**Folding camera quadcopter toy: product brief**

**Who and why**
- We sell radio-controlled toys to retail chains, which reopen the price every season.
- Beginners from 14 years up fly indoors, watch the picture on a phone, and carry the craft in a school bag.

**Volume and price**
- 200,000 a year.
- US$9 ex works, without handset and charging lead.

**Flying**
- 70 g complete, with its propeller protection on.
- 0.12 h (about seven minutes) on one charge, from a 3.7 V supply.
- Lift of at least 1.6 times its own weight, so that a beginner can catch a fall.

**Size**
- In flight, with protection: at most 280 mm wide and 220 mm long.
- Folded, with protection off: fits a pouch of 140 × 100 × 55 mm. No tools.

**Use and abuse**
- Brushing a wall or upright furniture at 2 N must not bring it into the propellers.
- A fall of 1 m onto a wooden floor should break nothing.
- Dry rooms, 5 to 35 °C.

**Camera**
- Aimed by hand from level to at least 40° down. It keeps its aim in flight.
- It must not touch a flat floor on landing, at any aim.

**Must work with**
- Our 2.4 GHz handset, and phones over Wi-Fi.
- Our USB charging lead, which holds the charger. Its plug has two 0.9 mm pins at 2.0 mm pitch.
- A spare battery, changed by hand.

**Standard**
- EN 62115, electric toys, though it is written for children under 14. A jammed propeller must not overheat anything, and no cell may lie bare in a child's hand.

## Design

## What 70 g and seven minutes ask of a rotor

At 70 g, each of four rotors carries 0.070 × 9.81 / 4 = 0.17 N in a hover, and must reach 0.27 N for the 1.6 times lift. The brief's 0.12 h sets the current: a 600 mAh cell used to 80 % gives 0.48 Ah / 0.12 h = 4 A for the whole craft.

The other load is the fall. From 1 m, 70 g brings 0.69 J, and it may all arrive at one motor.

## The choices that set the layout

| Question | Options | What settles it |
|---|---|---|
| Drive | **Brushed coreless motor, propeller on its shaft** | One transistor, diode and shunt per motor |
| | Geared brushed motor | Four more gear pairs, shafts and bearings to buy and fit |
| | Brushless motor | Four three-phase controllers; loses on the US$9 |
| Propeller | **73 mm** | Rotors stand 77 mm apart fore and aft, so the discs clear by 4 mm |
| | 60 mm | Ideal hover power goes as 1/diameter: 22 % more |
| Folded arms | **Two levels** | Arms may cross |
| | One level | Hinges are 42 mm apart along the body and the arms are 47 and 44 mm long, so they collide |
| Protection | **Outer rails on spokes** | All four guards weigh about 8 g, before the rails are lengthened |
| | Closed rings of the same bar | 290 mm of bar per rotor, about 2.3 g each before any spokes |

## Rotors

The motor is 8.5 × 20 mm with a 1 mm shaft, rated at 2 A and 1.77 mN m, so 0.89 mN m per ampere.

- **Hover:** an estimated 12,000 rpm on 1.4 A, or 1.5 A for a rear rotor. The worse one needs 1.3 mN m. The switches chop the supply, so the cell gives less than the sum of these currents: an estimated 4 A.
- **Full throttle:** an estimated 16,300 rpm on 2.4 A, or 2.1 mN m. That is above the rating, so it is for bursts only. The controller's limit is 3 A.
- **Heat:** 1.5² × 0.6 Ω = 1.35 W in a hover. The can hangs 10.6 mm below its pod, in a cup slit open to the propeller's wash.

Blades swing on pins 4.9 mm from the shaft, so they give way when they strike and turn aside for folding. At full throttle a 0.22 g blade pulls about 12 N on its pin (0.22 g at 18 mm, 1,707 rad/s). Diagonal propellers share a hand and neighbours differ; otherwise the craft could not yaw.

## Arms that cross when folded

At the hinges, the undersides of the front arms lie 14 mm above those of the rear arms. The rear hinges lean inward by 10.5°, so an open rear arm rises to its rotor and a folded one lies low, under the front arm.

Each arm is a channel 8.2 mm wide and 6.6 mm deep, open below for the motor's leads. It turns on two moulded cones trapped between body shells, with no bearings to buy. Two lobes on the root click into a grooved spring blade, one at each end of travel. The blade bends 0.5 mm. It holds an estimated 57 mN m, against the motor's 2.7 mN m reaction.

The folded rear hub limits the depth of a front root to 3.85 mm. Taking the lead groove as cut right through, 6.5 mm of width is left: 6.5 × 3.85² / 6 = 16 mm³, which in polycarbonate, at 60 MPa and a 40 mm lever, yields at 24 N on the pod; ABS, at 40 MPa, would yield at 16 N. This is a weak point in a fall.

## Standing clear of the floor

The craft lands on two front legs and two feet under the tail. The rear motor cups stay 2.3 mm off the floor. The camera's tilt axis is 9.2 mm up, which leaves 4.5 mm under the level camera and just over 2 mm at 45°. An O-ring on each trunnion, squeezed by 0.35 mm on its diameter, holds the aim.

## Battery

The 18 × 44 × 8 mm cell is shut in a cemented cassette that slides in from the tail. Its socket takes 0.9 mm pins at 2.0 mm pitch, so the charging lead and the craft use the same contacts. A barb sloped both ways holds it; an estimated 8 N on the tab frees it. Four motors at their limit plus the boards draw 12.3 A, and the cell's protection cuts off at 15 A.

## Guards

Each guard's collar slides onto a pod from outside, so a push from a wall seats it harder. A springy jaw keeps it on. The front rail stands 8 to 12 mm outside the blade tips. Front and rear guards snap together at the side and come off as a pair before folding.

## Materials and processes

At 200,000 a year every shaped plastic piece is moulded. ABS is stiff, cements well and holds tapping screws; PP is lighter and bends before it cracks. The arms, which take the falls, are of polycarbonate (PC), tougher than ABS and half as strong again. PC is readier to crack round a tapping screw, so the pods' 1.1 mm holes are to be tried in the pilot run, and may have to grow to 1.2 mm.

| Pieces | Material | Process and what it asks |
|---|---|---|
| Frame, belly | ABS | Two-plate moulds; everything draws vertically |
| Canopy | ABS | One slide toward the nose for lamp holes and recesses |
| Four arms | PC | Two slides, for the neck that takes the guard |
| Leg covers, pod covers | ABS | Two-plate; one shape serves left and right |
| Camera halves, battery tray and lid, carrier | ABS | Two-plate |
| Hub caps, hub plates, blades | PP | Two-plate; caps heat-staked through the plates |
| Guards | PP | Stepped parting; a slide for each front guard's tenon |
| Flight board | FR4 | Four layers, supply planes in heavy copper |
| Foam pad | Foam | Die-cut from adhesive-backed sheet |

Bought: motors, cell, battery contacts, camera, Wi-Fi video board, switch, lamps, O-rings, lead sleeves and 22 tapping screws of 1.4 mm.

## Wiring through the hinges

Motor leads rise in a duct beside the can, run along the arm and pass along the hinge's own axis, so folding only twists them. A silicone sleeve in a notched rib takes the strain. Motors, lamps and video board plug into the top of the flight board. The camera's ribbon goes up through the deck to the video board.

## Assembly and service

1. Build each arm with motor, sleeve and cover.
2. Fit the rear arms and camera to the frame from below; screw on the belly.
3. Set in the front arms, flight board, carrier and video board from above.
4. Plug in the canopy's lamps and screw the canopy on from below.
5. Slide in the battery, press on the propellers, fit the guards.

A broken propeller pulls off whole. The canopy's screws are reached through the belly with the battery out, and an arm is changed without soldering.

## Check against the brief

- **200,000 a year:** to be tested in a pilot run; hubs alone need 800,000 sets.
- **US$9:** not costed; bought parts, mouldings and assembly must be priced before release. Brushed direct drive, plain plastic hinges, shared covers and one hub for all corners serve it.
- **70 g:** missed. The estimate is 78 g with guards, 70 g without, which counts 0.8 g for arms of polycarbonate in place of ABS, and the cures below add to it. Would the buyer accept a heavier craft that flies less than 0.12 h? The lift allows 4 × 0.35 / (1.6 × 9.81) = 0.089 kg, but flying time shrinks with every gram.
- **0.12 h at 3.7 V:** missed narrowly, by more once the longer rails and deeper arms are in, and still to be tested. The estimated 4 A is for 77 g and gives just 0.12 h; each gram more costs about 2 % of it, so 78 g flies for 0.118 h. A larger cell would gain more charge than its weight costs, but adds to the missed 70 g; its size has to be worked out with the buyer's answer.
- **Lift 1.6 times:** to be tested. 4 × 0.35 N against 0.77 N gives an estimated 1.8.
- **Flying size:** met as drawn, 254 × 193 mm against 280 × 220 mm; the longer rails must stay within that.
- **Folded size, no tools:** met as drawn, about 118 × 85 × 47 mm against 140 × 100 × 55 mm; to be worked out again with the deeper arms.
- **2 N brush:** missed for narrow furniture. The rails leave the propellers open toward the nose and tail, so a chair leg can reach the blades there. The rails must run on round nose and tail, with spokes to carry them there, since 70 mm of free rail would bend about 15 mm at 2 N; the blades span 77 + 73 = 150 mm of the 220 mm allowed, so there is room. How such rails slide off past the propellers, and stay out of the camera's picture, has still to be worked out. Against a wall it is to be tested: guards bend at 2 to 3 N across their plane, and the front rail lies slightly above the blades, so a thin shelf edge could pass under it, or over the rear rail where that runs below the blades. Both rails must be deepened or moved to the height of the blade tips.
- **1 m fall:** missed by the sum, and still to be tested. At 78 g it brings 0.77 J; a front arm yielding at 24 N would need 32 mm of give, two thirds of its length, and a rear root, 3.8 mm deep, is no stronger. Deeper roots alone won't do, as the channel beyond them (about 18 mm³, at a 30 mm lever) yields at 18 × 60 / 30 = 36 N. All four arms must be deeper from hinge to pod; drops must show whether the 8 mm of height that the folded craft has to spare is enough.
- **Dry rooms, 5 to 35 °C:** to be tested; the motors' heat at 35 °C is the doubt. Their temperature in a long hover must be held against the maker's limit, and the cups opened further if it is over.
- **Camera aim:** met for range, 45° against 40°; its hold in flight is to be tested.
- **Camera off the floor:** just over 2 mm at the worst aim, standing; how far a hard landing bends the legs and arms is to be tested, and if that takes up the 2 mm, legs and feet must grow longer.
- **Handset and phone:** to be tested; the radio is on the flight board and video has its own module.
- **Charging lead and spare battery:** contacts met by size, 0.9 mm at 2.0 mm pitch, but nothing in the model stops the lead's plug from going in reversed. The socket needs a key that suits the plug, or the lead must be shown to block reversed charging. The catch force is to be tested.
- **EN 62115:** to be tested. The cell is enclosed, and all motors stop when one stays at 3 A for 0.3 s. A propeller jammed at low throttle can stay just under that, at up to 3² × 0.6 Ω = 5.4 W and without wash, which heats the 5 g motor by about 2 °C a second, so the controller also stops all motors when one draws, for 0.3 s, over 60 % of what a blocked motor draws at that throttle. By then the jammed motor is less than 1 °C warmer. A free rotor stays below this limit: its share is highest at full throttle, where it needs 0.00089 × 1,707 + 2.4 × 0.6 = 3.0 V, which would drive 4.9 A through a blocked motor, so its 2.4 A is 49 %. The model below still lacks the longer rails, which must also cover the height of the blade tips, and the deeper arms. It can't be released without both, nor before reversed charging is ruled out.

With guards on, the centre of mass lies about 4 mm behind the middle of the rotors; the controller must trim that out.

design.py (build123d, millimetres) builds the pieces and their assembly, and ends with product, the parts list, where each made piece names the folder of its shop programs. Its other words: bodies: what moves as one, the first standing still; joins: how the copies of a body hold; joints: a tree, each at 0 in the pose drawn; holds_by: the pair that keeps a setting, or hand, or load; stops: copies that meet at the end of a range; followers: pushed along until they touch; cables: drawn only; order: each copy with the way it comes from, and how far; show: about six seconds of the product at work; set: formed after fitting; comes_out: pulls right out; limbs: a latch, tab or flap that bends as part of its piece; yearly: how many are made in a year; spec: the ratings, loads, sizes and flows of such a product; drives: what moves each axis; tools: tool points with their payload; balances: it walks, flies, swims or balances. Part 1 of 3:

FILE: design.py
"""Folding camera quadcopter. The nose points to -y and the craft's left side to +x."""
import functools
import math

from build123d import *

WALL = 1
DRAFT = 0.8
PLAY = 0.1
SIDES = (1, -1)
CUT = Mode.SUBTRACT
STAND = 3  # the feet reach this far below the craft's datum, so that the tilted camera stays 2 mm clear of the ground
CRAFT = Pos(0, 0, STAND)

# Tapping screws 1.4 with a cross recess
SCREW_D, SCREW_L, BOARD_SCREW_L, SCREW_HEAD, SCREW_HEAD_H = 1.4, 4, 5, 2.7, 1.15
PILOT_D, PILOT_DEPTH, CLEAR_D, BOSS_D, WELL_D = 1.1, 3.7, 1.6, 3.2, 3.3
SPIGOT_D, SPIGOT_H, SPIGOT_PLAY, SEAT_T = 2.4, 0.6, 0.04, 1  # each boss of a shell ends in a spigot that locates it in the next shell

# Axes. A rotor's place is the top of its hub; the rear arms rise, on hinges that lean in by as much.
FRONT, REAR = "front", "rear"
ROTOR = {FRONT: (55, -38.5, 36.5), REAR: (59.5, 38.5, 28)}
YAW = {FRONT: -28, REAR: 16.5}
REACH = {FRONT: 47, REAR: 44}
RISE = {FRONT: 0, REAR: 10.5}
SOLE = {FRONT: -15.6, REAR: -22.4}  # the arm's underside at its hinge, from the rotor's place
FOLD = {FRONT: 100, REAR: 94}
FOLD_WAY = {FRONT: 1, REAR: -1}  # of the left arms, about z
PROP_ANGLE = {(FRONT, 1): 58, (FRONT, -1): 126, (REAR, 1): 96, (REAR, -1): 91}
CAMERA_Y, CAMERA_Z = -28.4, 6.2
CAMERA_TILT = 45

# Arms
ARM_HALF, ARM_TOP_HALF, ARM_EAVE, ARM_H, ARM_LEAN = 4.1, 2.6, 3.4, 6.6, 0.08
ROOT_H = {FRONT: 2.6, REAR: 3.8}
RAMP = {FRONT: (10.5, 0.45, 4), REAR: (9.6, 0.35, 2.2)}  # foot from the hinge, skew, run
KEEL, KEEL_SPAN = {FRONT: 1.25, REAR: 0}, (7, 17.5)  # a front root deepens toward its hinge, as far as the folded rear hub under it allows
BLEND, BLEND_RUN = 1, 2.1  # eases a front ramp into the root: height, and length before the foot
ROOT_PLATE, LEAD_WAY = 1.15, 1.6
ROOT_RIB_OUT, ROOT_RIB_TO, ROOT_SOLID_TO = 2.1, (13, 17.5), {FRONT: 10, REAR: 6}  # two ribs carry the beam's bending into the solid root
PLUG_WAY = (0.6, 5.3)  # the slot through a rear root passes the motor's plug
# The trunnions are cones that seat closely: one that is moulded oversize lifts the thin shell over it, and does not bind
TRUNNION_D, TRUNNION_L, TRUNNION_CONE, TRUNNION_PLAY = 4.4, 1.2, 11.5, 0.05
LEAD_EXIT = {FRONT: 110, REAR: -127}  # the leads pass along each hinge's axis, so folding only twists them; their way out of a left socket, about z
# Detents. Two lobes on each root click into the groove of a tapered blade on the frame
DETENT_AT = {FRONT: 193, REAR: 196.5}  # round the root from the open arm
LOBE_R, LOBE_TIP, LOBE_FLANK, LOBE_SPAN = 5.4, 0.5, 50, {FRONT: (2.4, 3.4), REAR: (0, ROOT_PLATE)}
DETENT_BITE, DETENT_PRELOAD = 0.5, 0.15
DETENT_W, DETENT_T = {FRONT: 5.6, REAR: 6.5}, {FRONT: (1.15, 1), REAR: (1.7, 1.1)}  # width, and thickness at root and tip
VENTS, VENT_FROM, VENT_PITCH, VENT_W, VENT_IN, VENT_DEPTH = 3, 12.7, 3.4, 1.7, 2.1, 2.6
WINDOW_AT, WINDOW_L, WINDOW_DEPTH = 9, 2.8, 2.1
GRIP_RIB_AT, GRIP_RIB_T, GRIP_NOTCH, GRIP_NOTCH_H = 21, 1.3, 1.5, 2.3  # a cross rib whose notch grips the sleeve on the motor's leads
SLEEVE_D, SLEEVE_BORE, SLEEVE_L = 1.8, 1.25, 5
SLEEVE_Z = GRIP_NOTCH_H - SLEEVE_D / 2

# Motor pods, in heights from the rotor's place
POD_D, POD_SOLE, POD_EAVE, DRUM_D, POD_TOP = 11.4, -15.6, -9.4, 10.3, -5.2
FLANGE_D, FLANGE_UNDER = 11.3, -6.1  # the drum's rim keeps the guard's collar down, under the propeller
POD_BOSSES, POD_BOSS_TOP = [(7.1, 0), (-5.2, 4.9), (-5.2, -4.9)], -11
MOTOR_D, MOTOR_L, MOTOR_SHAFT, MOTOR_SHAFT_L, MOTOR_NOSE = 8.5, 20, 1, 5, 2.5  # coreless motor 8.5 x 20
MOTOR_FACE, MOTOR_LIP_D, MOTOR_PRESS, SEAT_RIBS = -6.2, 4.5, 0.04, (0, 110, -110)
MOTOR_END = MOTOR_FACE - MOTOR_L
COVER_T, LEAD_SLOT, LEAD_RISER, LEAD_ROOM = 1.1, 1.7, 4.75, 1.45  # the leads turn in a closed room under the can and rise in a duct
CUP_D, CUP_SOLE_D = 10.8, 8.4  # the motor is longer than its pod, so a cup round its lower end hangs below
CUP_VENTS, CUP_VENT_ARC = {FRONT: (80, 130), REAR: (30, 80, 130)}, 30  # on each side; the propeller's wash cools the can through these
LEG_TOP, LEG_FOOT = (-2.2, 5.55, 3.5), (2.2, 5.1, 2.85)  # inner edge, outer edge, half width
LEG_ROUND = 1.7
KEY_RIB = (6.25, 1.4, -8.2)  # reach, width and top of a rib that only the notch of an upright guard passes

# Propellers
HUB_W, PIN_AT, PIN_D, CAP_T, HUB_T = 6.2, 4.9, 2.2, 1, 1.85
STUD_D, STUD_PLAY, STAKE_D, STAKE_H = 1.8, 0.1, 2.9, 0.6  # each pin ends in a stud that is heat-staked under the hub plate
EYE_D, EYE_T, EYE_PLAY = 6, 1.8, 0.2
HUB_BOSS_D, HUB_RECESS_D, HUB_RECESS_DEPTH = 3.5, 2.6, 0.6  # the recess is kept shallow, to leave the shaft its grip
HUB_BORE = 0.98  # pushed by hand onto the motor's 1 mm shaft until it bottoms
HUB_TOP = -(CAP_T + EYE_T + 2 * PLAY)
PROP_R, CAMBER, BLADE_NOSE, BLADE_TRIM = 36.5, 0.06, 0.22, 0.1
BLADE = [  # span from the pin, leading edge, trailing edge, height of the leading edge, pitch, thickness, thickness at the edges
    (1.8, 1.9, -1.3, -1.87, 3, 1.2, 0.9),
    (7.8, 2.9, -7.3, -1.45, 20, 1, 0.6),
    (PROP_R - PIN_AT + BLADE_TRIM, 2.6, -3.9, -1.5, 9, 0.85, 0.52),
]

# Guards. The right pair mirrors the left. They fend off a brush of 2 to 3 N, and bend in a crash.
BAR_W, BAR_T, SPOKE_W, BAR_DRAFT = 3.8, 2.4, 3.2, 3
COLLAR_D, COLLAR_Z, COLLAR_H, COLLAR_PLAY = 13, POD_EAVE + PLAY / 2, 3.2, 0.05
COLLAR_BACK_D, COLLAR_BACK_AT = 11.4, (2.3, -15)  # a front collar thickens between its spokes
JAW_SIDE, JAW_ROOT, JAW_T, JAW_TIP, JAW_RELIEF = {FRONT: 1, REAR: -1}, 3, 1.25, -4.6, 0.45  # the collar's springy jaw
CATCH_AT, CATCH_SLOPE, JAW_BITE, JAW_PRELOAD = -2.2, 50, 0.7, 0.06  # its hook clicks behind a shoulder on the drum
SPOKE_ROOT, SPOKE_BEND = -7, 12
SPOKE_RIB_W = 1.6  # a rib under the long aft spoke keeps it out of the propeller
RAIL = {  # angle round the rotor, radius, height of the top
    FRONT: [(-70, 46.3, 38.5), (-42, 47.8, 40), (-15, 49.3, 41.5), (9.5, 50.5, 42)],
    REAR: [(-4, 61.8, 19.7), (15, 67.5, 20.7), (30, 73.5, 23.5), (45, 77.5, 27.5), (60, 77.5, 32.5)],
}
SPOKES = {  # share of the rail at which it joins, offset at the collar, first drop, height of the knee, depth of the rib
    FRONT: [(0.028, -2.6, 1.1, 27.5, 0), (0.895, 3.2, 1.1, 28.2, 0)],
    REAR: [(0.03, -3.1, 3.2, 5, 0), (0.975, 3.9, 1.4, 21.5, 2.6)],
}
KNUCKLE_X, KNUCKLE_Y, KNUCKLE_Z, KNUCKLE_L, KNUCKLE_LAP = 106.7, -3, 26.8, 5.5, 3.2
TENON, TENON_Y, TENON_HEAD, TONGUE_T, FORK_NIB = (1.7, 4.6), 0.6, (3.2, 3, 1.1), 1.9, 0.45  # a front guard's headed tenon snaps into the rear one's forked tongue
REAR_LINK = (112.5, 16, 23.6)
FORK_PITCH, FORK_T, FORK_OUT, FORK_DROP = 2.9, 0.9, 2.2, 5
EAR_D, EAR_AT, EAR_HOLE, EAR_HOLE_AT = 11, (4.3, 30), 2, (7.9, 21.5)  # the web between the spokes of a rear collar

# Body levels
BELLY_Z, FLOOR_Z, SEAM_Z, DECK_UNDER, DECK_Z, RIM_Z = 3.6, 4.7, CAMERA_Z, 15.8, 16.8, 19.6
CHIN_Y, WAIST_Y, TAIL_Y, CHIN_WALL = -22.6, 13.7, 36, 1.3
WAIST_X, FLANK_X, BAY_X = 11.9, 12.85, 10.65

# Canopy
SKIN = 1.05
ROOF = [(-36, 19.8, 0.5), (-32, 22.1, 0.6), (-27, 24.1, 0.6), (-19, 25.9, 0.6), (-9, 27.6, 0.6), (1, 28.8, 0.5), (13, 29.7, 0.25), (25, 29.95, -0.2), (31, 29.75, -0.5), (38, 28.6, -0.7)]  # y, panel height, rail above it
PANEL_X, RAIL_X, RAIL_FALL = 8.7, 9.7, 0.14
HEAD_FACETS = [
    ((18.2, -6, DECK_Z), (17.8, -22.8, DECK_Z), (18.05, -6, 24)),  # shoulder
    ((18.1, -6, 25.2), (17.7, -22.8, 23.4), (16.7, -6, 27.6)),
    ((18.2, -6.2, DECK_Z), (12.6, -1.8, DECK_Z), (18.05, -6.3, 24)),
    ((17.8, -22.8, DECK_Z), (16.4, -29.2, DECK_Z), (17.65, -22.8, 23)),  # cheek
    ((17.7, -22.8, 22.8), (16.2, -29, 21.3), (14.9, -29, 23.5)),
    ((16.4, -29.2, DECK_Z), (10.8, -33.6, DECK_Z), (14.8, -29, 23)),  # lamp
    ((0, -34.2, DECK_Z), (10, -34.2, DECK_Z), (0, -33.9, 20.5)),  # nose
    ((0, -33.9, 20.6), (10, -33.9, 20.6), (0, -32.2, 22.2)),
]
BACK_FACETS = [
    ((12.7, 0, RIM_Z), (12.7, 30, RIM_Z), (12.45, 0, 29)),  # flank
    ((0, TAIL_Y, RIM_Z), (10, TAIL_Y, RIM_Z), (0, 35.7, 29)),  # tail
    ((0, 35.7, 27.9), (10, 35.7, 27.9), (0, 34.6, 29.2)),
    ((12.7, 35, RIM_Z), (11.7, TAIL_Y, RIM_Z), (11.2, 35.2, 29)),
    ((0, -12, 0), (10, -12, 0), (0, -12, 30)),
]
GRIP_Y, GRIP_Z, GRIP_DEPTH = 24.7, 21, 0.8
PANEL_LINES = [[(0, -28), (PANEL_X, -28), (18, -24.3)], [(0, -1), (PANEL_X, -1), (12.2, -2.6)], [(0, 30.5), (RAIL_X, 30.5)]]
GROOVE_W, GROOVE_DEPTH = 0.35, 0.15
KEY_Y, KEY_R, KEY_SLOT, KEY_NECK, KEY_ROOT, KEY_RING_R = -9.3, 3.5, 0.5, 4, -2.2, 2.5
PLUNGER_D, KEY_PLAY = 2.4, 0.2
LAMP_X, LAMP_Y, LAMP_Z, LAMP_D = 12.9, -26.9, 20.2, 3  # LED 3
EYE_RECESS, RECESS_DEPTH = [(9.6, 19.6), (11.7, 17.7), (15.4, 17.9), (15.3, 21.2), (14.2, 22.1), (11.2, 21.7)], 0.3
NOSE_SLOT_W, NOSE_SLOT_H, NOSE_SLOT_Z = 13.2, 1.6, 19.2
POCKET_RIM = [(-23.5, 23.6), (-6, 25.2)]  # y and height of the shoulder's lower edge
GUSSET_X, GUSSET_Y = (6.5, 12.2), (-2.1, -0.8)  # backs the stop of a folded front arm
NOSE_SCREW, TAIL_SCREW, TOWER_Z, TOWER_D, ACCESS_D = (5.5, -19.4), (8.2, 31.8), 24.6, 5.3, 3
NOSE_SEAT, TAIL_SEAT, BELLY_SEAT = (z - SPIGOT_H - SEAT_T for z in (DECK_Z, TOWER_Z, SEAM_Z))
LIP_X, LIP_H, LIP_SPANS = (10.7, 11.58), 1.1, [(0, WAIST_Y + 0.5), (25, 28.4)]  # stands inside the canopy's flanks
LAP_W, LAP_H, LAP_SPAN = 0.55, 0.7, (-15, 12)  # the belly's rim laps into the frame's wall

# Frame and belly
DECK_PLAN = [(0, -33.6), (10.4, -33.2), (15.9, -28.9), (17.3, -22.8), (17.7, -6.5), (WAIST_X, -2), (WAIST_X, WAIST_Y + 0.5), (0, WAIST_Y + 0.5)]
LEDGE_VENT = [(12.4, -10.5), (16.6, -10.5), (16.6, -7), (12.4, -3.8)]
LUG_PLAN, LUG_H, LUG_ROUND, LUG_EDGE = [(11.9, 14.4), (22.5, 18.3), (22.6, 27.8), (11.9, 32)], 9.1, 2.4, 0.9
LUG_GUSSET, LUG_GUSSET_Y = [(12.3, 13.3), (17.7, 13.3), (12.3, 17.6)], (-16.9, -32)
LUG_SOLE_PLAN, LUG_SOLE_T = [(10.2, 13.8), (22.5, 18.3), (22.6, 30), (16.8, 35.7), (10.2, 35.7)], 1.2
LUG_WINDOW, LUG_WINDOW_X = (18, 30.1), 13.45  # frees a rear detent's blade up to the deck
LEAD_HOLE = (9.4, 21.8)  # inner edge and aft end of the deck's hole for a rear motor's plug and leads
FENCE_X, FENCE_Y, FENCE_Z = (10.53, 11.64), (15, 21.7), 14.5  # a wall on the belly that keeps those leads out of the battery bay
FOOT_D = 5.6  # the wells of the belly's aft screws go on down as the rear feet
CHIN_SCREW, LUG_SCREW, CHIN_BOSS_D, CHIN_Z = (9.6, -20), (14.1, 33.1), 5.4, 2.7
CHEEK_FROM, CHEEK_TO, CHEEK_R, CHEEK_ROUND, CHEEK_WEB = 7.15, 11.3, 3.8, 1.1, (10, 2.3)
CHEEK_CAP_R, CHEEK_CAP_TO = 2.3, 12.1
BULKHEAD_Y, BULKHEAD_T = -15.7, 1.25
PEDESTAL_D, GUIDE_RIB_Y = 6.5, (32.8, 33.9)
OPEN_STOP = [(4.2, 0), (6, 0), (5.7, 1.2), (4, 3), (2.2, 3.6), (2.2, 1.5)]  # along a rear arm and out from its side
# The battery's catch is a tongue of the belly. Its barb slopes both ways, so a pull of about 8 N on the cassette's tab frees it
LATCH_W, LATCH_T, LATCH_FROM, LATCH_TIP, BARB_Y, BARB_L, BARB_H, BARB_PRELOAD = 9, 1.5, 20, TAIL_Y + 0.15, 32.9, 2, 0.75, 0.06
BELLY_VENTS, BELLY_VENT_FROM, BELLY_VENT_PITCH, BELLY_VENT_SIZE = 6, -11, 5, (12, 2)

# Camera
CAMERA_FACE, CAMERA_WAIST, CAMERA_BACK = (13.4, 8.8, 5.7), (13.9, 9.4), (13, 6.8, 4.2)  # width, height, depth from the axis
CAMERA_ROUND, BEZEL, BEZEL_DEPTH = 1.7, (10.8, 6.9), 0.2
CAMERA_PIN_D, CAMERA_PIN_X, CAMERA_PLAY, CHEEK_BEARING_L = 3.95, 10.1, 0.2, 2
RING_BORE, RING_CORD, RING_X, RING_GROOVE = 2.5, 1, 8.45, 1.2  # an O-ring 2.5 x 1 on each trunnion keeps the tilt by friction
CAMERA_PEG_X, CAMERA_PEG_D, CAMERA_PEG_L = 4.75, 1.25, 1.6
STOP_X, STOP_W, STOP_T, STOP_L = 3.25, 1.6, 2.2, 11.2
LENS_D = 5.3
SENSOR_W, SENSOR_L, RIBBON_W, RIBBON_LANE = 6, 3, 3.2, -3.5

# Battery cassette
CASE_X, CASE_FROM, CASE_TOP, CASE_WALL = 10.4, BULKHEAD_Y + PLAY, 14.6, 1.05
CELL, CELL_BOARD_L, CELL_FROM = (18, 44, 8), 3, -13.5  # cell 801844
SOCKET, PLUG, CONTACT_Z, CONTACT_PITCH, CONTACT_D = (5.6, 2.6, 3), (4.4, 2.2), 13.1, 2, 0.9
CONTACT_LEAD_IN, CELL_BOARD_TOP, SOCKET_TAIL_AT = 0.4, 4, 2.9
CONTACT_NOSE, SOCKET_BACK = 3.8, CASE_FROM + CASE_WALL + SOCKET[1]
TAB_W, TAB_L, TAB_T, TAB_BEAD = 12, 6, 1.4, (1.4, 0.8)

# Boards
BOARD_Z, BOARD_T = 19.2, 0.8
BOARD_TOP = BOARD_Z + BOARD_T
BOARD_PLAN = [(3.6, -19.6), (3.6, -17.2), (5.7, -15.1), (5.7, -7.2), (6.7, -6.2), (10.1, -6.2), (10.1, 28.4), (6.2, 28.4), (5.2, 29.4), (5.2, 34)]
BOARD_SCREW, BOARD_RESTS = (7.6, 11), [(3.2, -6.5), (3.2, 30.5)]
# Keyed sockets of 1.2 mm pitch, 3 A a pole, whose plugs are pressed in from above: place, and the way along y that the leads leave
MOTOR_SOCKET, VIDEO_SOCKET, LAMP_SOCKET = {FRONT: (7.3, -2.7, -1), REAR: (7.3, 16.9, 1)}, (0, 22.7, 1), (0, 30.2, 1)
POLE_PITCH, POLE_Z, SOCKET_MOUTH, SOCKET_H = 1.2, BOARD_TOP + 0.8, 2.5, 1.6
SUPPLY_PAD, AERIAL_PAD = (CONTACT_PITCH / 2, BULKHEAD_Y - 2), (-8.6, 27)
BAROMETER, BAROMETER_H, FOAM, FOAM_ROUND, FOAM_SQUEEZE = (-7, 5.7), 1, (5, 5, 2), 0.8, 0.3
FOAM_Z = BOARD_TOP + BAROMETER_H - FOAM_SQUEEZE * FOAM[2]
CARRIER_Z, CARRIER_Y = 23, 8.5
VIDEO, VIDEO_CAN = (11.6, 24, 0.8), (10, 13, 1.7)
SWITCH_W, SWITCH_H, SWITCH_BODY_H, SWITCH_BUTTON, SWITCH_SPAN, SWITCH_TRAVEL = 6, 4.3, 3.5, 3.5, 9, 0.25


# Features. Each works on the part that is being built.

def tan(degrees):
    return math.tan(math.radians(degrees))


def polar(r, angle, centre=(0, 0)):
    return centre[0] + r * math.cos(math.radians(angle)), centre[1] + r * math.sin(math.radians(angle))


def rect(x0, x1, y0, y1):
    return [(x0, y0), (x1, y0), (x1, y1), (x0, y1)]


def outline(points, rounds=None):
    """A polygon, with the corners that rounds names (index: radius) rounded."""
    with BuildSketch() as sketch:
        Polygon(*points, align=None)
        for corner, radius in (rounds or {}).items():
            fillet(sketch.vertices().sort_by_distance((*points[corner], 0))[0], radius)
    return sketch.face()


def prism(shape, z0, z1, draft=0, mode=Mode.ADD, on=Plane.XY):
    """A face or polygon drawn at height z0 and run to z1; it narrows on its way by the draft."""
    face = shape if isinstance(shape, Face) else outline(shape)
    if (face.normal_at().Z > 0) != (z1 > z0):
        face = -face
    extrude(on.offset(z0) * face, abs(z1 - z0), taper=draft, mode=mode)


def peg(at, d, z0, z1, draft=DRAFT, mode=Mode.ADD, on=Plane.XY):
    """A round post of diameter d at z0, which narrows toward z1; or such a hole."""
    far = d - 2 * abs(z1 - z0) * tan(draft)
    low, high = (d, far) if z1 > z0 else (far, d)
    with Locations(on * Pos(*tuple(at)[:2], (z0 + z1) / 2)):
        if draft:
            Cone(low / 2, high / 2, abs(z1 - z0), mode=mode)
        else:
            Cylinder(d / 2, abs(z1 - z0), mode=mode)


def pilot(at, z0, z1):
    """The hole for a tapping screw, with its lead-in."""
    peg(at, PILOT_D + 0.03, z0, z1, 0.55, CUT)
    peg(at, SCREW_D + 0.1, z0, z0 + math.copysign(0.3, z1 - z0), 35, CUT)


def spigot(at, z):
    """Under a boss that ends at height z."""
    peg(at, SPIGOT_D, z, z - SPIGOT_H + 0.2, 0)
    peg(at, SPIGOT_D, z - SPIGOT_H + 0.2, z - SPIGOT_H, 40)


def spigot_seat(at, z):
    peg(at, SPIGOT_D + SPIGOT_PLAY, z, z - SPIGOT_H, 0, CUT)
    peg(at, CLEAR_D, z, z - SPIGOT_H - SEAT_T, 0, CUT)


def solid(shape, z0, z1, draft=0, under=None, over=None, on=Plane.XY):
    """A prism as a body of its own, kept under or over a plane."""
    with BuildPart() as body:
        prism(shape, z0, z1, draft, on=on)
        if under:
            split(bisect_by=under, keep=Keep.BOTTOM)
        if over:
            split(bisect_by=over, keep=Keep.TOP)
    return body.part


def rounded(w, h, r, at=(0, 0)):
    with BuildSketch() as sketch:
        with Locations(at):
            RectangleRounded(w, h, r)
    return sketch.face()


def disc(d, at=(0, 0)):
    with BuildSketch() as sketch:
        with Locations(at):
            Circle(d / 2)
    return sketch.face()


def both(point):
    return [(side * point[0], *point[1:]) for side in SIDES]


# Places

def rotor_place(end, side=1):
    """Origin on top of the hub, x outward along the arm."""
    x, y, z = ROTOR[end]
    return Location((side * x, y, z), (0, 0, YAW[end] if side > 0 else 180 - YAW[end]))


def root_place(end):
    """In the arm: origin on its underside at the hinge, z along the hinge."""
    return Location((-REACH[end], 0, SOLE[end]), (0, -RISE[end], 0))


def hinge(end, side=1, fold=0):
    return Plane(rotor_place(end, side) * root_place(end) * Rot(0, 0, side * FOLD_WAY[end] * fold))


def on_root(end, s, t, n, side=1, fold=0):
    """A point of the arm's root: s along it, t toward the side that it folds to, n up the hinge."""
    return tuple(hinge(end, side, fold).from_local_coords((s, side * FOLD_WAY[end] * t, n)))


def detent_face(end):
    """In plan, the middle of a left blade's face: where the lobe bears, less its bite."""
    tip = on_root(end, *polar(LOBE_R, DETENT_AT[end]), LOBE_SPAN[end][end == REAR])
    return polar(-DETENT_BITE, detent_way(end), tip)


def detent_span(end):
    """Heights of a blade's root and tip."""
    return (DECK_Z, hinge(end).origin.Z + LOBE_SPAN[end][1]) if end == FRONT else (DECK_UNDER, FLOOR_Z + 0.2)


def detent_way(end):
    """From the left hinge toward its detent, in degrees about z."""
    return YAW[end] + FOLD_WAY[end] * DETENT_AT[end]


def detent_plane(end):
    """On the face of a left blade, with x into the blade."""
    return Plane(Location((*detent_face(end), 0), (0, 0, detent_way(end))))


def trunnion_socket(end, upper):
    face = ROOT_H[end] if upper else -KEEL[end]
    peg((0, 0), TRUNNION_D + TRUNNION_PLAY, face, face + (TRUNNION_L + 0.2) * (1 if upper else -1), TRUNNION_CONE, CUT, hinge(end))


def lead_exit(end, at, z0, z1, under=None):
    """The slot through which the leads leave the axis of a left hinge."""
    on = Plane(Location((at[0], at[1], 0), (0, 0, LEAD_EXIT[end])))
    return solid(rect(0, PEDESTAL_D / 2 + 0.8, -LEAD_WAY / 2 - 0.05, LEAD_WAY / 2 + 0.05), z0, z1, 0.6, under=under, on=on)


def detent_blade(end):
    """A tapered spring blade with a V groove down its face."""
    depth = DETENT_BITE - DETENT_PRELOAD
    floor, mouth = LOBE_TIP / 2, LOBE_TIP / 2 + depth / tan(LOBE_FLANK)
    heights = detent_span(end)
    with BuildPart() as blade:
        for z, thickness in zip(heights, DETENT_T[end]):
            grow = abs(z - heights[1]) * tan(0.55)
            half = [(depth - grow, floor - grow / 2), (-grow, mouth - grow / 2), (-grow, DETENT_W[end] / 2 + grow), (thickness - grow, DETENT_W[end] / 2 + grow)]
            with BuildSketch(detent_plane(end).offset(z)):
                Polygon(*half, *[(x, -y) for x, y in half[::-1]], align=None)
        loft(ruled=True)
    return blade.part


# Canopy

@functools.cache
def roof(drop=0):
    """All that lies under the top: a centre panel between two rails."""
    with BuildPart() as top:
        for y, z, rail in ROOF:
            half = [(PANEL_X, z - drop), (RAIL_X, z + rail - drop), (RAIL_X + 11, z + rail - drop - 11 * RAIL_FALL), (RAIL_X + 11, 10)]
            with BuildSketch(Plane.XZ.offset(-y)):
                Polygon(*[(-x, h) for x, h in half], *half[::-1], align=None)
        loft()
    return top.part


def faceted(facets, inset, inside):
    """The convex body within these facets and their mirror images."""
    with BuildPart() as body:
        prism(rect(-25, 25, -40, 40), 14, 34)
        for points in facets:
            for side in SIDES if all(p[0] for p in points) else (1,):
                a, b, c = (Vector(side * x, y, z) for x, y, z in points)
                out = (b - a).cross(c - a).normalized()
                out *= math.copysign(1, out.dot(a - Vector(inside)))
                split(bisect_by=Plane(a - out * inset, z_dir=out), keep=Keep.BOTTOM)
    return body.part


def head(inset=0):
    return faceted(HEAD_FACETS, inset, (0, -15, 20))


@functools.cache
def canopy_form(inset=0):
    with BuildPart() as form:
        add(faceted(BACK_FACETS, inset, (0, 15, 22)))
        for side in SIDES:  # the finger recess at each corner of the tail
            x, z = BACK_FACETS[0][0][0] - inset, GRIP_Z - inset / 2
            section = [(x + 1, z - 1), (x - GRIP_DEPTH, z + GRIP_DEPTH), (x - GRIP_DEPTH - 0.2, 33), (x + 1, 33)]
            prism([(side * u, v) for u, v in section], -40, inset - GRIP_Y, 0, CUT, Plane.XZ.rotated((0.7, 0, 0)).shift_origin((0, 0, 0)))
        add(head(inset * (1 + RECESS_DEPTH / SKIN)))
        add(roof(inset), mode=Mode.INTERSECT)
    return form.part


@functools.cache
def canopy_underside():
    """What lies under the rim, and the pockets that the front arms swing in: their ends are the arms' stops."""
    sole, wide, fold = ROTOR[FRONT][2] + SOLE[FRONT], ARM_HALF + 0.02, FOLD[FRONT]
    lean = math.degrees(math.atan(ARM_LEAN / ARM_EAVE))
    wide += (sole - 10) * tan(lean)
    swing = [on_root(FRONT, s, t, 0, fold=f)[:2] for s, t, f in ((0, -wide, 0), (25, -wide, 0), (25, 0, fold / 2), (25, wide, fold), (0, wide, fold))]
    (y0, z0), (y1, z1) = POCKET_RIM
    with BuildPart() as under:
        add(solid(swing, 10, 30, lean, under=Plane((0, y0, z0), z_dir=(0, z0 - z1, y1 - y0))))
        mirror(about=Plane.YZ)
        prism(rect(-60, 60, -60, 60), 0, DECK_Z)
        prism(rect(-60, 60, -10, 60), 0, RIM_Z)
    return under.part


@functools.cache
def nose_recesses(out=-36):
    """The lamp holes, the recesses round them and the slot across the nose, all drawn toward -y."""
    with BuildPart() as cut:
        for side in SIDES:
            prism([(side * x, z) for x, z in EYE_RECESS], 27, -out, on=Plane.XZ)
        prism(rounded(NOSE_SLOT_W, NOSE_SLOT_H, 0.4, (0, NOSE_SLOT_Z)), 30, -out, on=Plane.XZ)
        add(head(RECESS_DEPTH), mode=CUT)
        for at in both((LAMP_X, LAMP_Z)):
            peg(at, LAMP_D + 1.5 * PLAY, -LAMP_Y + 1, -out, 0, on=Plane.XZ)
    return cut.part


@functools.cache
def make_canopy():
    with BuildPart() as inside:
        peg(hinge(FRONT).origin, PEDESTAL_D, on_root(FRONT, 0, 0, ROOT_H[FRONT] + PLAY)[2], 28, -DRAFT)
        trunnion_socket(FRONT, True)
        for at, seat, cored_to in ((NOSE_SCREW, DECK_Z, 24.4), (TAIL_SCREW, TOWER_Z, 28.5)):
            peg(at, BOSS_D, seat, 30, -DRAFT)
            spigot(at, seat)
            pilot(at, seat - SPIGOT_H, cored_to)
        add(solid(rect(*GUSSET_X, *GUSSET_Y), 30, RIM_Z + 1, 0.6, over=Plane((GUSSET_X[1] - 1.6, 0, RIM_Z + 1), z_dir=(3, 0, 2))))
        mirror(about=Plane.YZ)
        peg((0, KEY_Y), PLUNGER_D, BOARD_TOP + SWITCH_H + KEY_PLAY, 30, -DRAFT)
        add(roof(SKIN / 2), mode=Mode.INTERSECT)
    with BuildSketch() as lines:
        for points in PANEL_LINES:
            for (x0, y0), (x1, y1) in zip(points, points[1:]):
                with Locations(((x0 + x1) / 2, (y0 + y1) / 2)):
                    SlotCenterToCenter(math.hypot(x1 - x0, y1 - y0), GROOVE_W, rotation=math.degrees(math.atan2(y1 - y0, x1 - x0)))
        mirror(about=Plane.YZ)
        with Locations((0, KEY_Y)):
            Circle(KEY_RING_R + GROOVE_W / 2)
            Circle(KEY_RING_R - GROOVE_W / 2, mode=CUT)
        with Locations((0, KEY_Y - KEY_RING_R / 3)):
            Rectangle(GROOVE_W, KEY_RING_R * 0.8)
    with BuildPart() as grooves:
        for face in lines.faces():
            prism(face, POCKET_RIM[0][1], 32)
        add(roof(GROOVE_DEPTH), mode=CUT)
    with BuildSketch() as key:
        for grow, mode in ((KEY_SLOT, Mode.ADD), (0, CUT)):
            with Locations((0, KEY_Y)):
                Circle(KEY_R + grow, mode=mode)
                Rectangle(KEY_NECK + 2 * grow, KEY_ROOT - KEY_Y, align=(Align.CENTER, Align.MIN), mode=mode)
    with BuildPart() as canopy:
        add(canopy_form())
        add(canopy_form(SKIN), mode=CUT)
        add(canopy_underside(), mode=CUT)
        add(inside.part)
        add(grooves.part, mode=CUT)
        prism(key.face(), 25, 32, mode=CUT)  # the power key is a tongue of the roof; its plunger stands over the switch
        add(nose_recesses(), mode=CUT)
    return canopy.part


# Frame and belly

def cheek(inset=0):
    """The round bearing beside the camera, with its cap and its web back to the chin."""
    x0, x1, r = CHEEK_FROM + CHEEK_BEARING_L * inset / WALL, CHEEK_TO - inset, CHEEK_R - inset
    web_x, web_h = CHEEK_WEB
    on = Plane((0, CAMERA_Y, CAMERA_Z), x_dir=(1, 0, 0), z_dir=(0, -1, 0))
    cap = [(x1, 1), (x1, 0)] if inset else [(x1, CHEEK_CAP_R), (CHEEK_CAP_TO - 0.04, CHEEK_CAP_R), (CHEEK_CAP_TO, 0)]
    rounds = {3: CHEEK_ROUND - inset} if inset else {3: CHEEK_ROUND, 5: 0.5}
    with BuildPart() as body:
        revolve(on * outline([(x0, 0), (x0, 1), (x0 + 0.08, r), (x1 - 0.08, r), *cap], rounds), Axis(on.origin, (1, 0, 0)))
        if not inset:
            prism([(x0 + 0.3, 0), (x0 + 0.35, -web_h), (web_x - 0.05, -web_h), (web_x, 0), (web_x - 0.05, web_h), (x0 + 0.35, web_h)], 0, CAMERA_Y - CHIN_Y - 0.9, on=on)
    return body.part


def camera_bearing():
    with BuildPart() as bore:
        peg((CAMERA_Y, CAMERA_Z), CAMERA_PIN_D + CAMERA_PLAY, CHEEK_FROM - 1, CHEEK_FROM + CHEEK_BEARING_L + 0.4, 0, on=Plane.YZ)
    return bore.part


def cheek_window():
    """The opening in the deck above a cheek, which lets cooling air in."""
    return solid(rect(CHEEK_FROM - 0.7, CHEEK_CAP_TO + 0.6, -40, CHIN_Y + 0.1), DECK_Z + 1, SEAM_Z, 1.5)


def lug_swing():
    """In plan, where a rear arm and its lobes swing; its inner edge is the stop for the folded arm."""
    stop = [on_root(REAR, s, ARM_HALF - ARM_LEAN + 0.02, ARM_EAVE, fold=FOLD[REAR])[:2] for s in (5.5, 16)]
    aft = hinge(REAR).origin.Y + LOBE_R + 0.3
    return [*stop, (32, stop[1][1]), (32, aft), (15.9, aft), (12.9, LUG_WINDOW[1]), (BAY_X, LUG_WINDOW[1]), (BAY_X, stop[0][1])]


def lug():
    """The hood over a rear hinge, and the gusset that blends it into the flank."""
    plan = outline(LUG_PLAN, {1: LUG_ROUND, 2: LUG_ROUND})
    with BuildPart() as body:
        add(solid(plan, SEAM_Z, 18, 1, under=hinge(REAR).offset(LUG_H)))
        top = body.faces().sort_by(Axis(hinge(REAR).origin, hinge(REAR).z_dir))[-1]
        fillet(top.edges().sort_by(Axis.X)[1:], LUG_EDGE)
        add(solid(LUG_GUSSET, *LUG_GUSSET_Y, on=Plane.XZ) & solid(plan, SEAM_Z, 18, 1))
    return body.part


def lug_window():
    """Opens the side wall to a lug, with a slope on which the leads pass up through the deck."""
    with BuildPart() as window:
        prism(rect(BAY_X, LUG_WINDOW_X + 0.1, *LUG_WINDOW), SEAM_Z, DECK_UNDER, 0.55)
        slope = [(LEAD_HOLE[0], DECK_UNDER - 1), (12.4, DECK_UNDER - 1), (12.4, DECK_UNDER), (FLANK_X - 1.25, DECK_Z), (LEAD_HOLE[0], DECK_Z)]
        prism(slope, -LUG_WINDOW[0] - 0.15, -LEAD_HOLE[1], on=Plane.XZ)
    return window.part


def lug_room(top=LUG_H - WALL):
    face = offset(outline(LUG_PLAN, {1: LUG_ROUND, 2: LUG_ROUND}), -WALL, mode=Mode.PRIVATE).face()
    return solid(face, SEAM_Z - 0.5, 18, 1, under=hinge(REAR).offset(top))


def rear_bay():
    return solid(rect(-2, FLANK_X - 1.15, WAIST_Y + 1.1, TAIL_Y + 2), SEAM_Z, DECK_UNDER, 0.6)


def detent_slit():
    """Frees the deck along the face of a front detent's blade, so that the deck springs with it."""
    return solid(rounded(1.1, DETENT_W[FRONT] + 3, 0.5, (-0.65, -0.6)), DECK_UNDER, DECK_Z, on=detent_plane(FRONT))


def stop_height():
    """Where the top of a camera stop meets the chin wall at full tilt."""
    return CAMERA_Z + (CHIN_Y + CHIN_WALL + 0.1 - CAMERA_Y) * tan(CAMERA_TILT) + STOP_T / 2 / math.cos(math.radians(CAMERA_TILT)) + 0.05


@functools.cache
def make_frame():
    socket = on_root(REAR, 0, 0, ROOT_H[REAR] + TRUNNION_L / 2)
    ceiling = hinge(REAR).offset(ROOT_H[REAR] + PLAY)
    with BuildPart() as frame:
        prism(DECK_PLAN, DECK_UNDER, DECK_Z)
        add(cheek_window(), mode=CUT)
        prism(outline(rect(-2, WAIST_X, CHIN_Y, WAIST_Y + 0.5), {1: 2.4}), DECK_UNDER, SEAM_Z, 0.6)
        prism(rect(WAIST_X - 1.2, WAIST_X, -2, WAIST_Y + 0.5), DECK_Z, RIM_Z)
        prism(outline(rect(-2, FLANK_X, WAIST_Y, TAIL_Y + 0.15), {2: 0.8}), SEAM_Z, RIM_Z, 0.6)
        prism([(-3, WAIST_Y - 1), (WAIST_X - 1.2, WAIST_Y - 1), (WAIST_X - 1.2, WAIST_Y + 1.3), (FLANK_X - 1.25, WAIST_Y + 1.3), (FLANK_X - 1.25, TAIL_Y - 1.15), (-3, TAIL_Y - 1.15)], DECK_Z, RIM_Z, mode=CUT)
        add(lug())
        peg(LUG_SCREW, BOSS_D + 0.2, SEAM_Z, SEAM_Z + PILOT_DEPTH + 0.8)
        add(cheek().split(Plane.XY.offset(SEAM_Z)))
        prism(rect(CHEEK_FROM + 0.2, CHEEK_WEB[0] + 0.2, CHIN_Y - 0.3, CHIN_Y + 0.7), SEAM_Z, DECK_UNDER + 0.5, 1)
        # the battery bay and the hollows
        prism(outline(rect(-3, BAY_X, CHIN_Y + CHIN_WALL, WAIST_Y + 2), {1: 1.4}), SEAM_Z, DECK_UNDER, 0.6, CUT)
        add(rear_bay(), mode=CUT)
        add(lug_room(), mode=CUT)
        add(cheek(WALL), mode=CUT)
        add(camera_bearing(), mode=CUT)
        add(solid(rounded(PEDESTAL_D, PEDESTAL_D + 0.6, 3, (socket[0], socket[1] + 0.3)), SEAM_Z, 18, -DRAFT, under=hinge(REAR).offset(LUG_H - LUG_EDGE)))
        add(lug_window(), mode=CUT)
        add(solid(lug_swing(), SEAM_Z - 1, 14, under=ceiling), mode=CUT)
        trunnion_socket(REAR, True)
        add(solid(disc(TRUNNION_D - 1, socket[:2]), socket[2], 18, DRAFT, under=hinge(REAR).offset(LUG_H - WALL)), mode=CUT)
        add(lead_exit(REAR, socket, SEAM_Z + 2, 18, hinge(REAR).offset(LUG_H - WALL)), mode=CUT)
        add(detent_blade(REAR))
        prism(rect(BAY_X, FLANK_X - 0.5, *GUIDE_RIB_Y), DECK_UNDER, SEAM_Z, 0.6)  # guide rib
        peg(CHIN_SCREW, BOSS_D + 0.3, DECK_UNDER, SEAM_Z)
        for at in (CHIN_SCREW, LUG_SCREW):
            spigot(at, SEAM_Z)
            pilot(at, SEAM_Z - SPIGOT_H, SEAM_Z + PILOT_DEPTH)
        prism(rect(BAY_X - 1, BAY_X + LAP_W + 0.04, LAP_SPAN[0] - 0.2, LAP_SPAN[1] + 0.2), SEAM_Z, SEAM_Z + LAP_H + PLAY, 2, CUT)
        peg(NOSE_SCREW, BOSS_D + 1, DECK_UNDER, NOSE_SEAT)
        # the well that the battery plug drops into with the board, and the notches for the camera's stops and ribbon
        prism(rect(-2, PLUG[0] / 2 + 2.2, BULKHEAD_Y - BULKHEAD_T + 0.04, BULKHEAD_Y), DECK_UNDER, CONTACT_Z - 2.5, 0.5)
        prism(rect(-3, CONTACT_NOSE / 2 + 0.1, BULKHEAD_Y - 2, BULKHEAD_Y + 3.3), DECK_Z, SEAM_Z, 0.5, CUT)
        prism(rect(-2, PLUG[0] / 2 - 0.2, BULKHEAD_Y - 2 * BULKHEAD_T - PLUG[1] - 0.04, BULKHEAD_Y - BULKHEAD_T - PLUG[1] - 0.04), DECK_UNDER, DECK_UNDER - 3, 0.6)
        prism(rect(-3, STOP_X + STOP_W / 2 + 0.35, CHIN_Y - 1, CHIN_Y + 2), SEAM_Z, stop_height(), DRAFT, CUT)
        prism(rect(-3, RIBBON_W / 2 + 0.3, CHIN_Y - 1, CHIN_Y + 2.1), SEAM_Z, DECK_Z + 1, DRAFT, CUT)
        prism(rect(-3, PLUG[0] / 2 + PLAY, BULKHEAD_Y - BULKHEAD_T - PLUG[1] - 0.04, BULKHEAD_Y - BULKHEAD_T + 0.04), DECK_UNDER, DECK_Z, mode=CUT)
        # what stands on the deck
        sole = hinge(FRONT).origin
        peg(sole, PEDESTAL_D, DECK_Z, sole.Z - KEEL[FRONT] - PLAY)
        trunnion_socket(FRONT, False)
        peg(sole, TRUNNION_D - 1, sole.Z, DECK_Z, DRAFT, CUT)
        add(lead_exit(FRONT, tuple(sole), sole.Z, DECK_Z), mode=CUT)
        add(detent_slit(), mode=CUT)
        add(detent_blade(FRONT))
        for span in LIP_SPANS:
            prism(rect(LIP_X[0], LIP_X[1] + 0.1, *span), DECK_Z, RIM_Z)
            prism(rect(*LIP_X, *span), RIM_Z, RIM_Z + LIP_H, 4)
        prism(LEDGE_VENT, DECK_UNDER, DECK_Z, mode=CUT)
        spigot_seat(NOSE_SCREW, DECK_Z)
        peg(TAIL_SCREW, TOWER_D, DECK_Z, TOWER_Z)
        peg(TAIL_SCREW, WELL_D + 0.1, DECK_UNDER, TAIL_SEAT, DRAFT, CUT)
        spigot_seat(TAIL_SCREW, TOWER_Z)
        peg(BOARD_SCREW, BOSS_D + 0.2, DECK_Z, BOARD_Z)
        pilot(BOARD_SCREW, BOARD_Z, DECK_UNDER)
        for at in BOARD_RESTS:
            peg(at, 1.6, DECK_Z, BOARD_Z)
        split(bisect_by=Plane.YZ)
        mirror(about=Plane.YZ)
    return frame.part


def belly_room(end=TAIL_Y + 2):
    room = [(-3, CHIN_Y + CHIN_WALL), (BAY_X, CHIN_Y + CHIN_WALL), (BAY_X, WAIST_Y + 1.1), (FLANK_X - 1.15, WAIST_Y + 1.1), (FLANK_X - 1.15, end), (-3, end)]
    return solid(outline(room, {1: 1.4}), SEAM_Z, FLOOR_Z, DRAFT)


def stop_seat():
    """The notch in which a stop of the level camera rests."""
    return solid(rect(STOP_X - STOP_W / 2 - 0.3, STOP_X + STOP_W / 2 + 0.3, CHIN_Y - 1, CHIN_Y + 2), CAMERA_Z - STOP_T / 2 - 0.02, SEAM_Z)

@functools.cache
def make_belly():
    sole, under = hinge(REAR).offset(-PLAY), hinge(REAR).offset(-PLAY - LUG_SOLE_T)
    plan = [(-2, CHIN_Y + 0.1), (WAIST_X - 0.1, CHIN_Y + 0.1), (WAIST_X - 0.1, WAIST_Y), (FLANK_X, WAIST_Y), (FLANK_X, TAIL_Y + 0.15), (-2, TAIL_Y + 0.15)]
    plate = outline(LUG_SOLE_PLAN, {1: LUG_ROUND, 2: LUG_ROUND, 3: LUG_ROUND})
    with BuildPart() as belly:
        prism(outline(plan, {1: 2.3, 4: 0.8}), SEAM_Z, BELLY_Z, DRAFT)
        add(solid(plate, SEAM_Z, 2, over=under))
        add(solid(plate, 9, 2, under=sole, over=under))
        peg(LUG_SCREW, FOOT_D, SEAM_Z, -STAND, 0.6)
        fillet(belly.edges().group_by(Axis.Z)[0], 0.4)
        add(cheek().split(Plane.XY.offset(SEAM_Z), Keep.BOTTOM))
        add(belly_room(), mode=CUT)
        add(cheek(WALL), mode=CUT)
        add(camera_bearing(), mode=CUT)
        peg(CHIN_SCREW, CHIN_BOSS_D, FLOOR_Z, CHIN_Z, 2)
        peg(CHIN_SCREW, CHIN_BOSS_D, FLOOR_Z, SEAM_Z, 0)
        add(solid(lug_swing(), 2, 10, over=sole), mode=CUT)
        trunnion_socket(REAR, False)
        stop = [on_root(REAR, s, -ARM_HALF - 0.02 - t, 0)[:2] for s, t in OPEN_STOP]
        add(solid(stop, SEAM_Z + 1.6, 2, over=under))
        for at in (CHIN_SCREW, LUG_SCREW):
            peg(at, WELL_D, BELLY_SEAT, -STAND, -0.6, CUT)
            spigot_seat(at, SEAM_Z)
        prism(rect(BAY_X, BAY_X + LAP_W, *LAP_SPAN), SEAM_Z, SEAM_Z + LAP_H, 3)
        prism(rect(*FENCE_X, *FENCE_Y), BELLY_Z + 0.2, FENCE_Z, 0.5)
        for at in (NOSE_SCREW, TAIL_SCREW):  # the canopy's screws are reached through these, with the battery out
            peg(at, ACCESS_D, CHIN_Z, SEAM_Z, 0, CUT)
        add(stop_seat(), mode=CUT)
        prism(rect(-2, BAY_X - 0.6, LATCH_FROM - 4, LATCH_FROM + 5), BELLY_Z, FLOOR_Z - LATCH_T, 45)  # a pad that stiffens the latch's root
        prism(rect(-2, LATCH_W / 2, LATCH_FROM, LATCH_TIP), FLOOR_Z - LATCH_T, FLOOR_Z)
        prism(rect(LATCH_W / 2, LATCH_W / 2 + 1, LATCH_FROM, TAIL_Y + 1), FLOOR_Z - LATCH_T, FLOOR_Z, mode=CUT)
        barb = PLAY + BARB_H
        prism([(BARB_Y - barb, FLOOR_Z), (BARB_Y + BARB_L, FLOOR_Z), (BARB_Y + 0.5, FLOOR_Z + barb), (BARB_Y, FLOOR_Z + barb)], -2, LATCH_W / 2 - 1, on=Plane.YZ)
        for k in range(BELLY_VENTS):
            prism(rounded(*BELLY_VENT_SIZE, 0.9, (0, BELLY_VENT_FROM + k * BELLY_VENT_PITCH)), BELLY_Z, FLOOR_Z, mode=CUT)
        split(bisect_by=Plane.YZ)
        mirror(about=Plane.YZ)
    return belly.part


# Arms, built for the hand that folds toward +y

def along_root(end):
    """The arm's middle plane: along it from the hinge, and up."""
    root = Plane(root_place(end))
    return Plane(root.origin, root.x_dir, -root.y_dir)


def arm_beam(end, inset=0):
    """The chamfered beam, stepped down at its root; with inset, the channel under it."""
    foot, skew, run = RAMP[end]
    low, top = (height - ROOT_PLATE * inset / WALL for height in (ROOT_H[end], ARM_H))
    half = [(ARM_HALF - inset, -3 if inset else 0), (ARM_HALF - ARM_LEAN - inset, ARM_EAVE - inset / 4), (ARM_TOP_HALF - 0.65 * inset, top)]
    root, start = Plane(root_place(end)), foot + 0.5 * inset
    blend = [(start - BLEND_RUN, low), (start + run * BLEND / (top - low), low + BLEND)] if end == FRONT else [(start, low)]
    step = [(-10, low), *blend, (start + 2 * run, 2 * top - low), (-10, 2 * top - low)]
    with BuildPart() as beam:
        prism([(-t, n) for t, n in half] + half[::-1], inset, REACH[end] / math.cos(math.radians(RISE[end])) - 2.8, on=Plane(root.origin, root.y_dir, root.x_dir))
        extrude(Plane(root.from_local_coords((8 * skew, 8, 0)), root.x_dir, -root.y_dir) * outline(step), 20, root.x_dir * -skew - root.y_dir, mode=CUT)
        if KEEL[end] and not inset:
            prism([(0, 0), (0, -KEEL[end]), (KEEL_SPAN[0], -KEEL[end]), (KEEL_SPAN[1], 0)], -ARM_HALF, ARM_HALF, on=along_root(end))
        if RISE[end] and not inset:
            prism([(0, 0), (ARM_H * tan(TRUNNION_CONE), ARM_H), (0, ARM_H)], -ARM_HALF, ARM_HALF, mode=CUT, on=along_root(end))
    return beam.part


def pod_room():
    """The hollow of a pod, and the seat for the motor's can: three ribs, and the drum above them."""
    mouth, seat = POD_SOLE + 0.3, POD_EAVE + 0.5
    with BuildPart() as room:
        peg((0, 0), POD_D - 2 * WALL, POD_SOLE, POD_EAVE - 1)
        peg((0, 0), MOTOR_D + 0.5, POD_EAVE - 1, seat, 10.5)
        for angle in SEAT_RIBS:
            prism(rect(0, POD_D, -0.6, 0.6), seat, mouth, DRAFT, CUT, Plane.XY.rotated((0, 0, angle)))
        peg((0, 0), MOTOR_D - MOTOR_PRESS, seat, MOTOR_FACE, 0)
        peg((0, 0), MOTOR_D - MOTOR_PRESS, seat, POD_SOLE, -0.55)
        peg((0, 0), MOTOR_D + 0.6, mouth, mouth + 1, 20)
    return room.part


def arm_openings(end):
    """Three vents along each chamfer, and the window across the top behind the pod."""
    floor = Plane(root_place(end)).offset(ARM_H - VENT_DEPTH)
    with BuildPart() as cut:
        for k in range(VENTS):
            for side in SIDES:
                add(solid(rounded(VENT_W, 4, 0.6, (-VENT_FROM - k * VENT_PITCH, side * (VENT_IN + 2))), POD_SOLE - 3, POD_TOP, over=floor))
        add(solid(rect(-WINDOW_AT - WINDOW_L / 2, -WINDOW_AT + WINDOW_L / 2, -POD_D / 2, POD_D / 2), POD_SOLE, POD_TOP, over=floor.offset(VENT_DEPTH - WINDOW_DEPTH)))
    return cut.part


def root_ribs(end):
    """They fill the channel at the root and run out as two ribs, with the groove for the leads between them."""
    root, (full, tip), low = Plane(root_place(end)), ROOT_RIB_TO, -KEEL[end]
    keel = low * (KEEL_SPAN[1] - full) / (KEEL_SPAN[1] - KEEL_SPAN[0])
    with BuildPart() as ribs:
        prism(rect(0, tip, -ROOT_RIB_OUT, ROOT_RIB_OUT), ARM_H, low, 0.6, on=root)
        prism([(0, low), (ROOT_SOLID_TO[end], low), (ROOT_SOLID_TO[end] + 2, ARM_H), (0, ARM_H)], -ARM_HALF, ARM_HALF, on=along_root(end))
        prism([(KEEL_SPAN[0], low), (full, keel), (tip, ARM_H), (tip + 1, ARM_H), (tip + 1, low - 1), (KEEL_SPAN[0], low - 1)], -ARM_HALF, ARM_HALF, mode=CUT, on=along_root(end))
        add(arm_beam(end, WALL / 2), mode=Mode.INTERSECT)
    return ribs.part


def lead_groove(end):
    """Open below, from the channel to the hinge's axis."""
    start = Plane(root_place(end)).from_local_coords((PLUG_WAY[0] if end == REAR else -LEAD_WAY / 2, 0, -KEEL[end] - TRUNNION_L))
    length = ROOT_RIB_TO[1] + 1
    with BuildPart() as groove:
        prism(rounded(length, LEAD_WAY + 0.1, 0.75, (start.X + length / 2, 0)), start.Z - 0.5, start.Z + 2 * ARM_H, 0.55)
        if end == REAR:
            add(arm_beam(end, WALL), mode=Mode.INTERSECT)
        else:
            add(arm_beam(end, WALL) + solid(rect(-3, 2, -2, 2), -5, ROOT_H[end] - ROOT_PLATE, on=Plane(root_place(end))), mode=Mode.INTERSECT)
    return groove.part


def lead_well():
    """In a rear root the leads turn up, and leave through the upper trunnion."""
    root = Plane(root_place(REAR))
    x0, x1 = (root.from_local_coords((s, 0, ROOT_H[REAR])).X for s in (-LEAD_WAY / 2, PLUG_WAY[1]))
    return solid(rounded(x1 - x0, LEAD_WAY + 0.1, 0.75, ((x0 + x1) / 2, 0)), root.origin.Z + 6, root.origin.Z - 1, 0.55, over=root.offset(0.8))


def lobe(end, angle):
    """A tooth on the root's rim. A front one rises above the root, to lengthen the blade that it bears on."""
    on = Plane(root_place(end) * Rot(0, 0, angle))

    def tooth(start, tip):
        near, far = (LOBE_TIP / 2 + (LOBE_R - r) / tan(LOBE_FLANK) for r in (start, tip))
        return [(start, -near), (tip, -far), (tip, far), (start, near)]

    prism(tooth(PEDESTAL_D / 2 + 0.3, LOBE_R), *LOBE_SPAN[end], on=on)
    if end == FRONT:
        prism(tooth(PEDESTAL_D / 2 + 0.3, LOBE_R - DETENT_BITE - PLAY), ROOT_H[end] - ROOT_PLATE, LOBE_SPAN[end][0], on=on)


def catch(end):
    """The squared shoulder on a drum, behind which a guard's jaw hooks."""
    r, way = DRUM_D / 2, JAW_SIDE[end]
    shoulder = [(0, r - 1.4), (0, r), (CATCH_AT, r), (CATCH_AT - 1.4 / tan(CATCH_SLOPE), r - 1.4)]
    prism(shoulder, POD_EAVE, FLANGE_UNDER, on=Plane.XY.rotated((0, 0, -way * YAW[end])))


@functools.cache
def arm(end):
    root, height = Plane(root_place(end)), ROOT_H[end]
    with BuildPart() as part:
        add(arm_beam(end))
        peg((0, 0), POD_D, POD_SOLE, POD_EAVE)
        peg((0, 0), DRUM_D, POD_EAVE, FLANGE_UNDER, 0)
        peg((0, 0), FLANGE_D, FLANGE_UNDER, POD_TOP, 0)
        fillet(part.edges().group_by(Axis.Z)[-1], 0.5)
        catch(end)
        prism(rect(DRUM_D / 2 - 0.5, KEY_RIB[0], -KEY_RIB[1] / 2, KEY_RIB[1] / 2), POD_BOSS_TOP - 1, KEY_RIB[2], DRAFT)
        for at in POD_BOSSES:
            peg(at, BOSS_D, POD_SOLE, POD_BOSS_TOP - 0.4)
            peg(at, BOSS_D - 0.12, POD_BOSS_TOP - 0.4, POD_BOSS_TOP, 45)
        prism(rect(POD_D / 2 - 0.5, POD_BOSSES[0][0], -0.8, 0.8), POD_SOLE, POD_BOSS_TOP - 0.6, DRAFT)
        add(arm_beam(end, WALL), mode=CUT)
        add(pod_room(), mode=CUT)
        peg((0, 0), MOTOR_LIP_D, MOTOR_FACE, POD_TOP, 0, CUT)
        prism(rect(-8, 8, -8, 8), POD_SOLE, POD_SOLE - 3, mode=CUT)
        for at in POD_BOSSES:
            peg(at, BOSS_D - 0.1, POD_SOLE, POD_BOSS_TOP - 1.5)
            pilot(at, POD_SOLE, POD_SOLE + PILOT_DEPTH)
        add(arm_openings(end), mode=CUT)
        rib = root.from_local_coords((GRIP_RIB_AT, 0, 0))
        add(solid(rect(rib.X - GRIP_RIB_T / 2, rib.X + GRIP_RIB_T / 2, -ARM_HALF, ARM_HALF), rib.Z + ARM_H, rib.Z + 0.2, 0.6) & arm_beam(end, WALL / 2))
        prism(rect(GRIP_RIB_AT - 2, GRIP_RIB_AT + 2, -GRIP_NOTCH / 2, GRIP_NOTCH / 2), -1, GRIP_NOTCH_H, mode=CUT, on=root)
        # the root: a hub with two trunnions and two lobes
        add(root_ribs(end))
        wide, narrow = (height, -KEEL[end]) if end == FRONT else (0, height)
        peg((0, 0), 2 * ARM_HALF, wide, narrow, TRUNNION_CONE, on=root)
        peg((0, 0), TRUNNION_D, -KEEL[end], -KEEL[end] - TRUNNION_L, TRUNNION_CONE, on=root)
        peg((0, 0), TRUNNION_D, height, height + TRUNNION_L, TRUNNION_CONE, on=root)
        for angle in (DETENT_AT[end], DETENT_AT[end] - FOLD[end]):
            lobe(end, angle)
        add(lead_groove(end), mode=CUT)
        if end == REAR:
            add(lead_well(), mode=CUT)
    return part.part


def mirrored(shape, about=Plane.XZ):
    with BuildPart() as part:
        mirror(shape, about)
    return part.part


def make_front_left_arm():
    return arm(FRONT)


def make_front_right_arm():
    return mirrored(arm(FRONT))


def make_rear_left_arm():
    return mirrored(arm(REAR))


def make_rear_right_arm():
    return arm(REAR)


def leg(inset=0):
    """The tapered channel under a front pod; with inset, its hollow."""
    top, foot = POD_SOLE - COVER_T, -ROTOR[FRONT][2] - STAND
    with BuildPart() as body:
        for z, (_, out, half) in ((top + (COVER_T + 1) * bool(inset), LEG_TOP), (foot + 1.4 * inset, LEG_FOOT)):
            with BuildSketch(Plane.XY.offset(z)):
                add(outline(rect(-4, out - inset, inset - half, half - inset), {1: LEG_ROUND - inset, 2: LEG_ROUND - inset}))
        loft(ruled=True)
        split(bisect_by=Plane((LEG_FOOT[0], 0, foot), z_dir=(top - foot, 0, LEG_FOOT[0] - LEG_TOP[0])))
    return body.part


def cup_room():
    """The can's rim stands on a ledge."""
    with BuildPart() as room:
        peg((0, 0), MOTOR_D + 0.08, MOTOR_END, POD_SOLE, -0.55)
        peg((0, 0), MOTOR_D + 0.7, POD_SOLE, POD_SOLE - 0.4, 40)
        peg((0, 0), CUP_SOLE_D - 1.8, MOTOR_END, MOTOR_END - LEAD_ROOM)
        add(duct(0))
    return room.part


def duct(wall):
    """The leads' duct, inside or outside."""
    half = LEAD_SLOT / 2 + wall
    with BuildPart() as body:
        prism(rect(-LEAD_RISER - 0.47 - wall, 0, -half, half), POD_SOLE, MOTOR_END - LEAD_ROOM - wall, 0.6)
        fillet(body.edges().group_by(Axis.Z)[0].sort_by(Axis.X)[0], 2.2 + wall)
    return body.part


def cup_vents(end):
    """Slits in the cup, drawn from below."""
    with BuildSketch() as slits:
        for angle in CUP_VENTS[end]:
            Polygon((0, 0), polar(CUP_D, angle - CUP_VENT_ARC / 2), polar(CUP_D, angle + CUP_VENT_ARC / 2), align=None)
        Circle(MOTOR_D / 2 - 0.05, mode=CUT)
        mirror(about=Plane.XZ)
    with BuildPart() as vents:
        for face in slits.faces():
            prism(face, MOTOR_END - 3, POD_SOLE - COVER_T - 1, 0.55)
    return vents.part
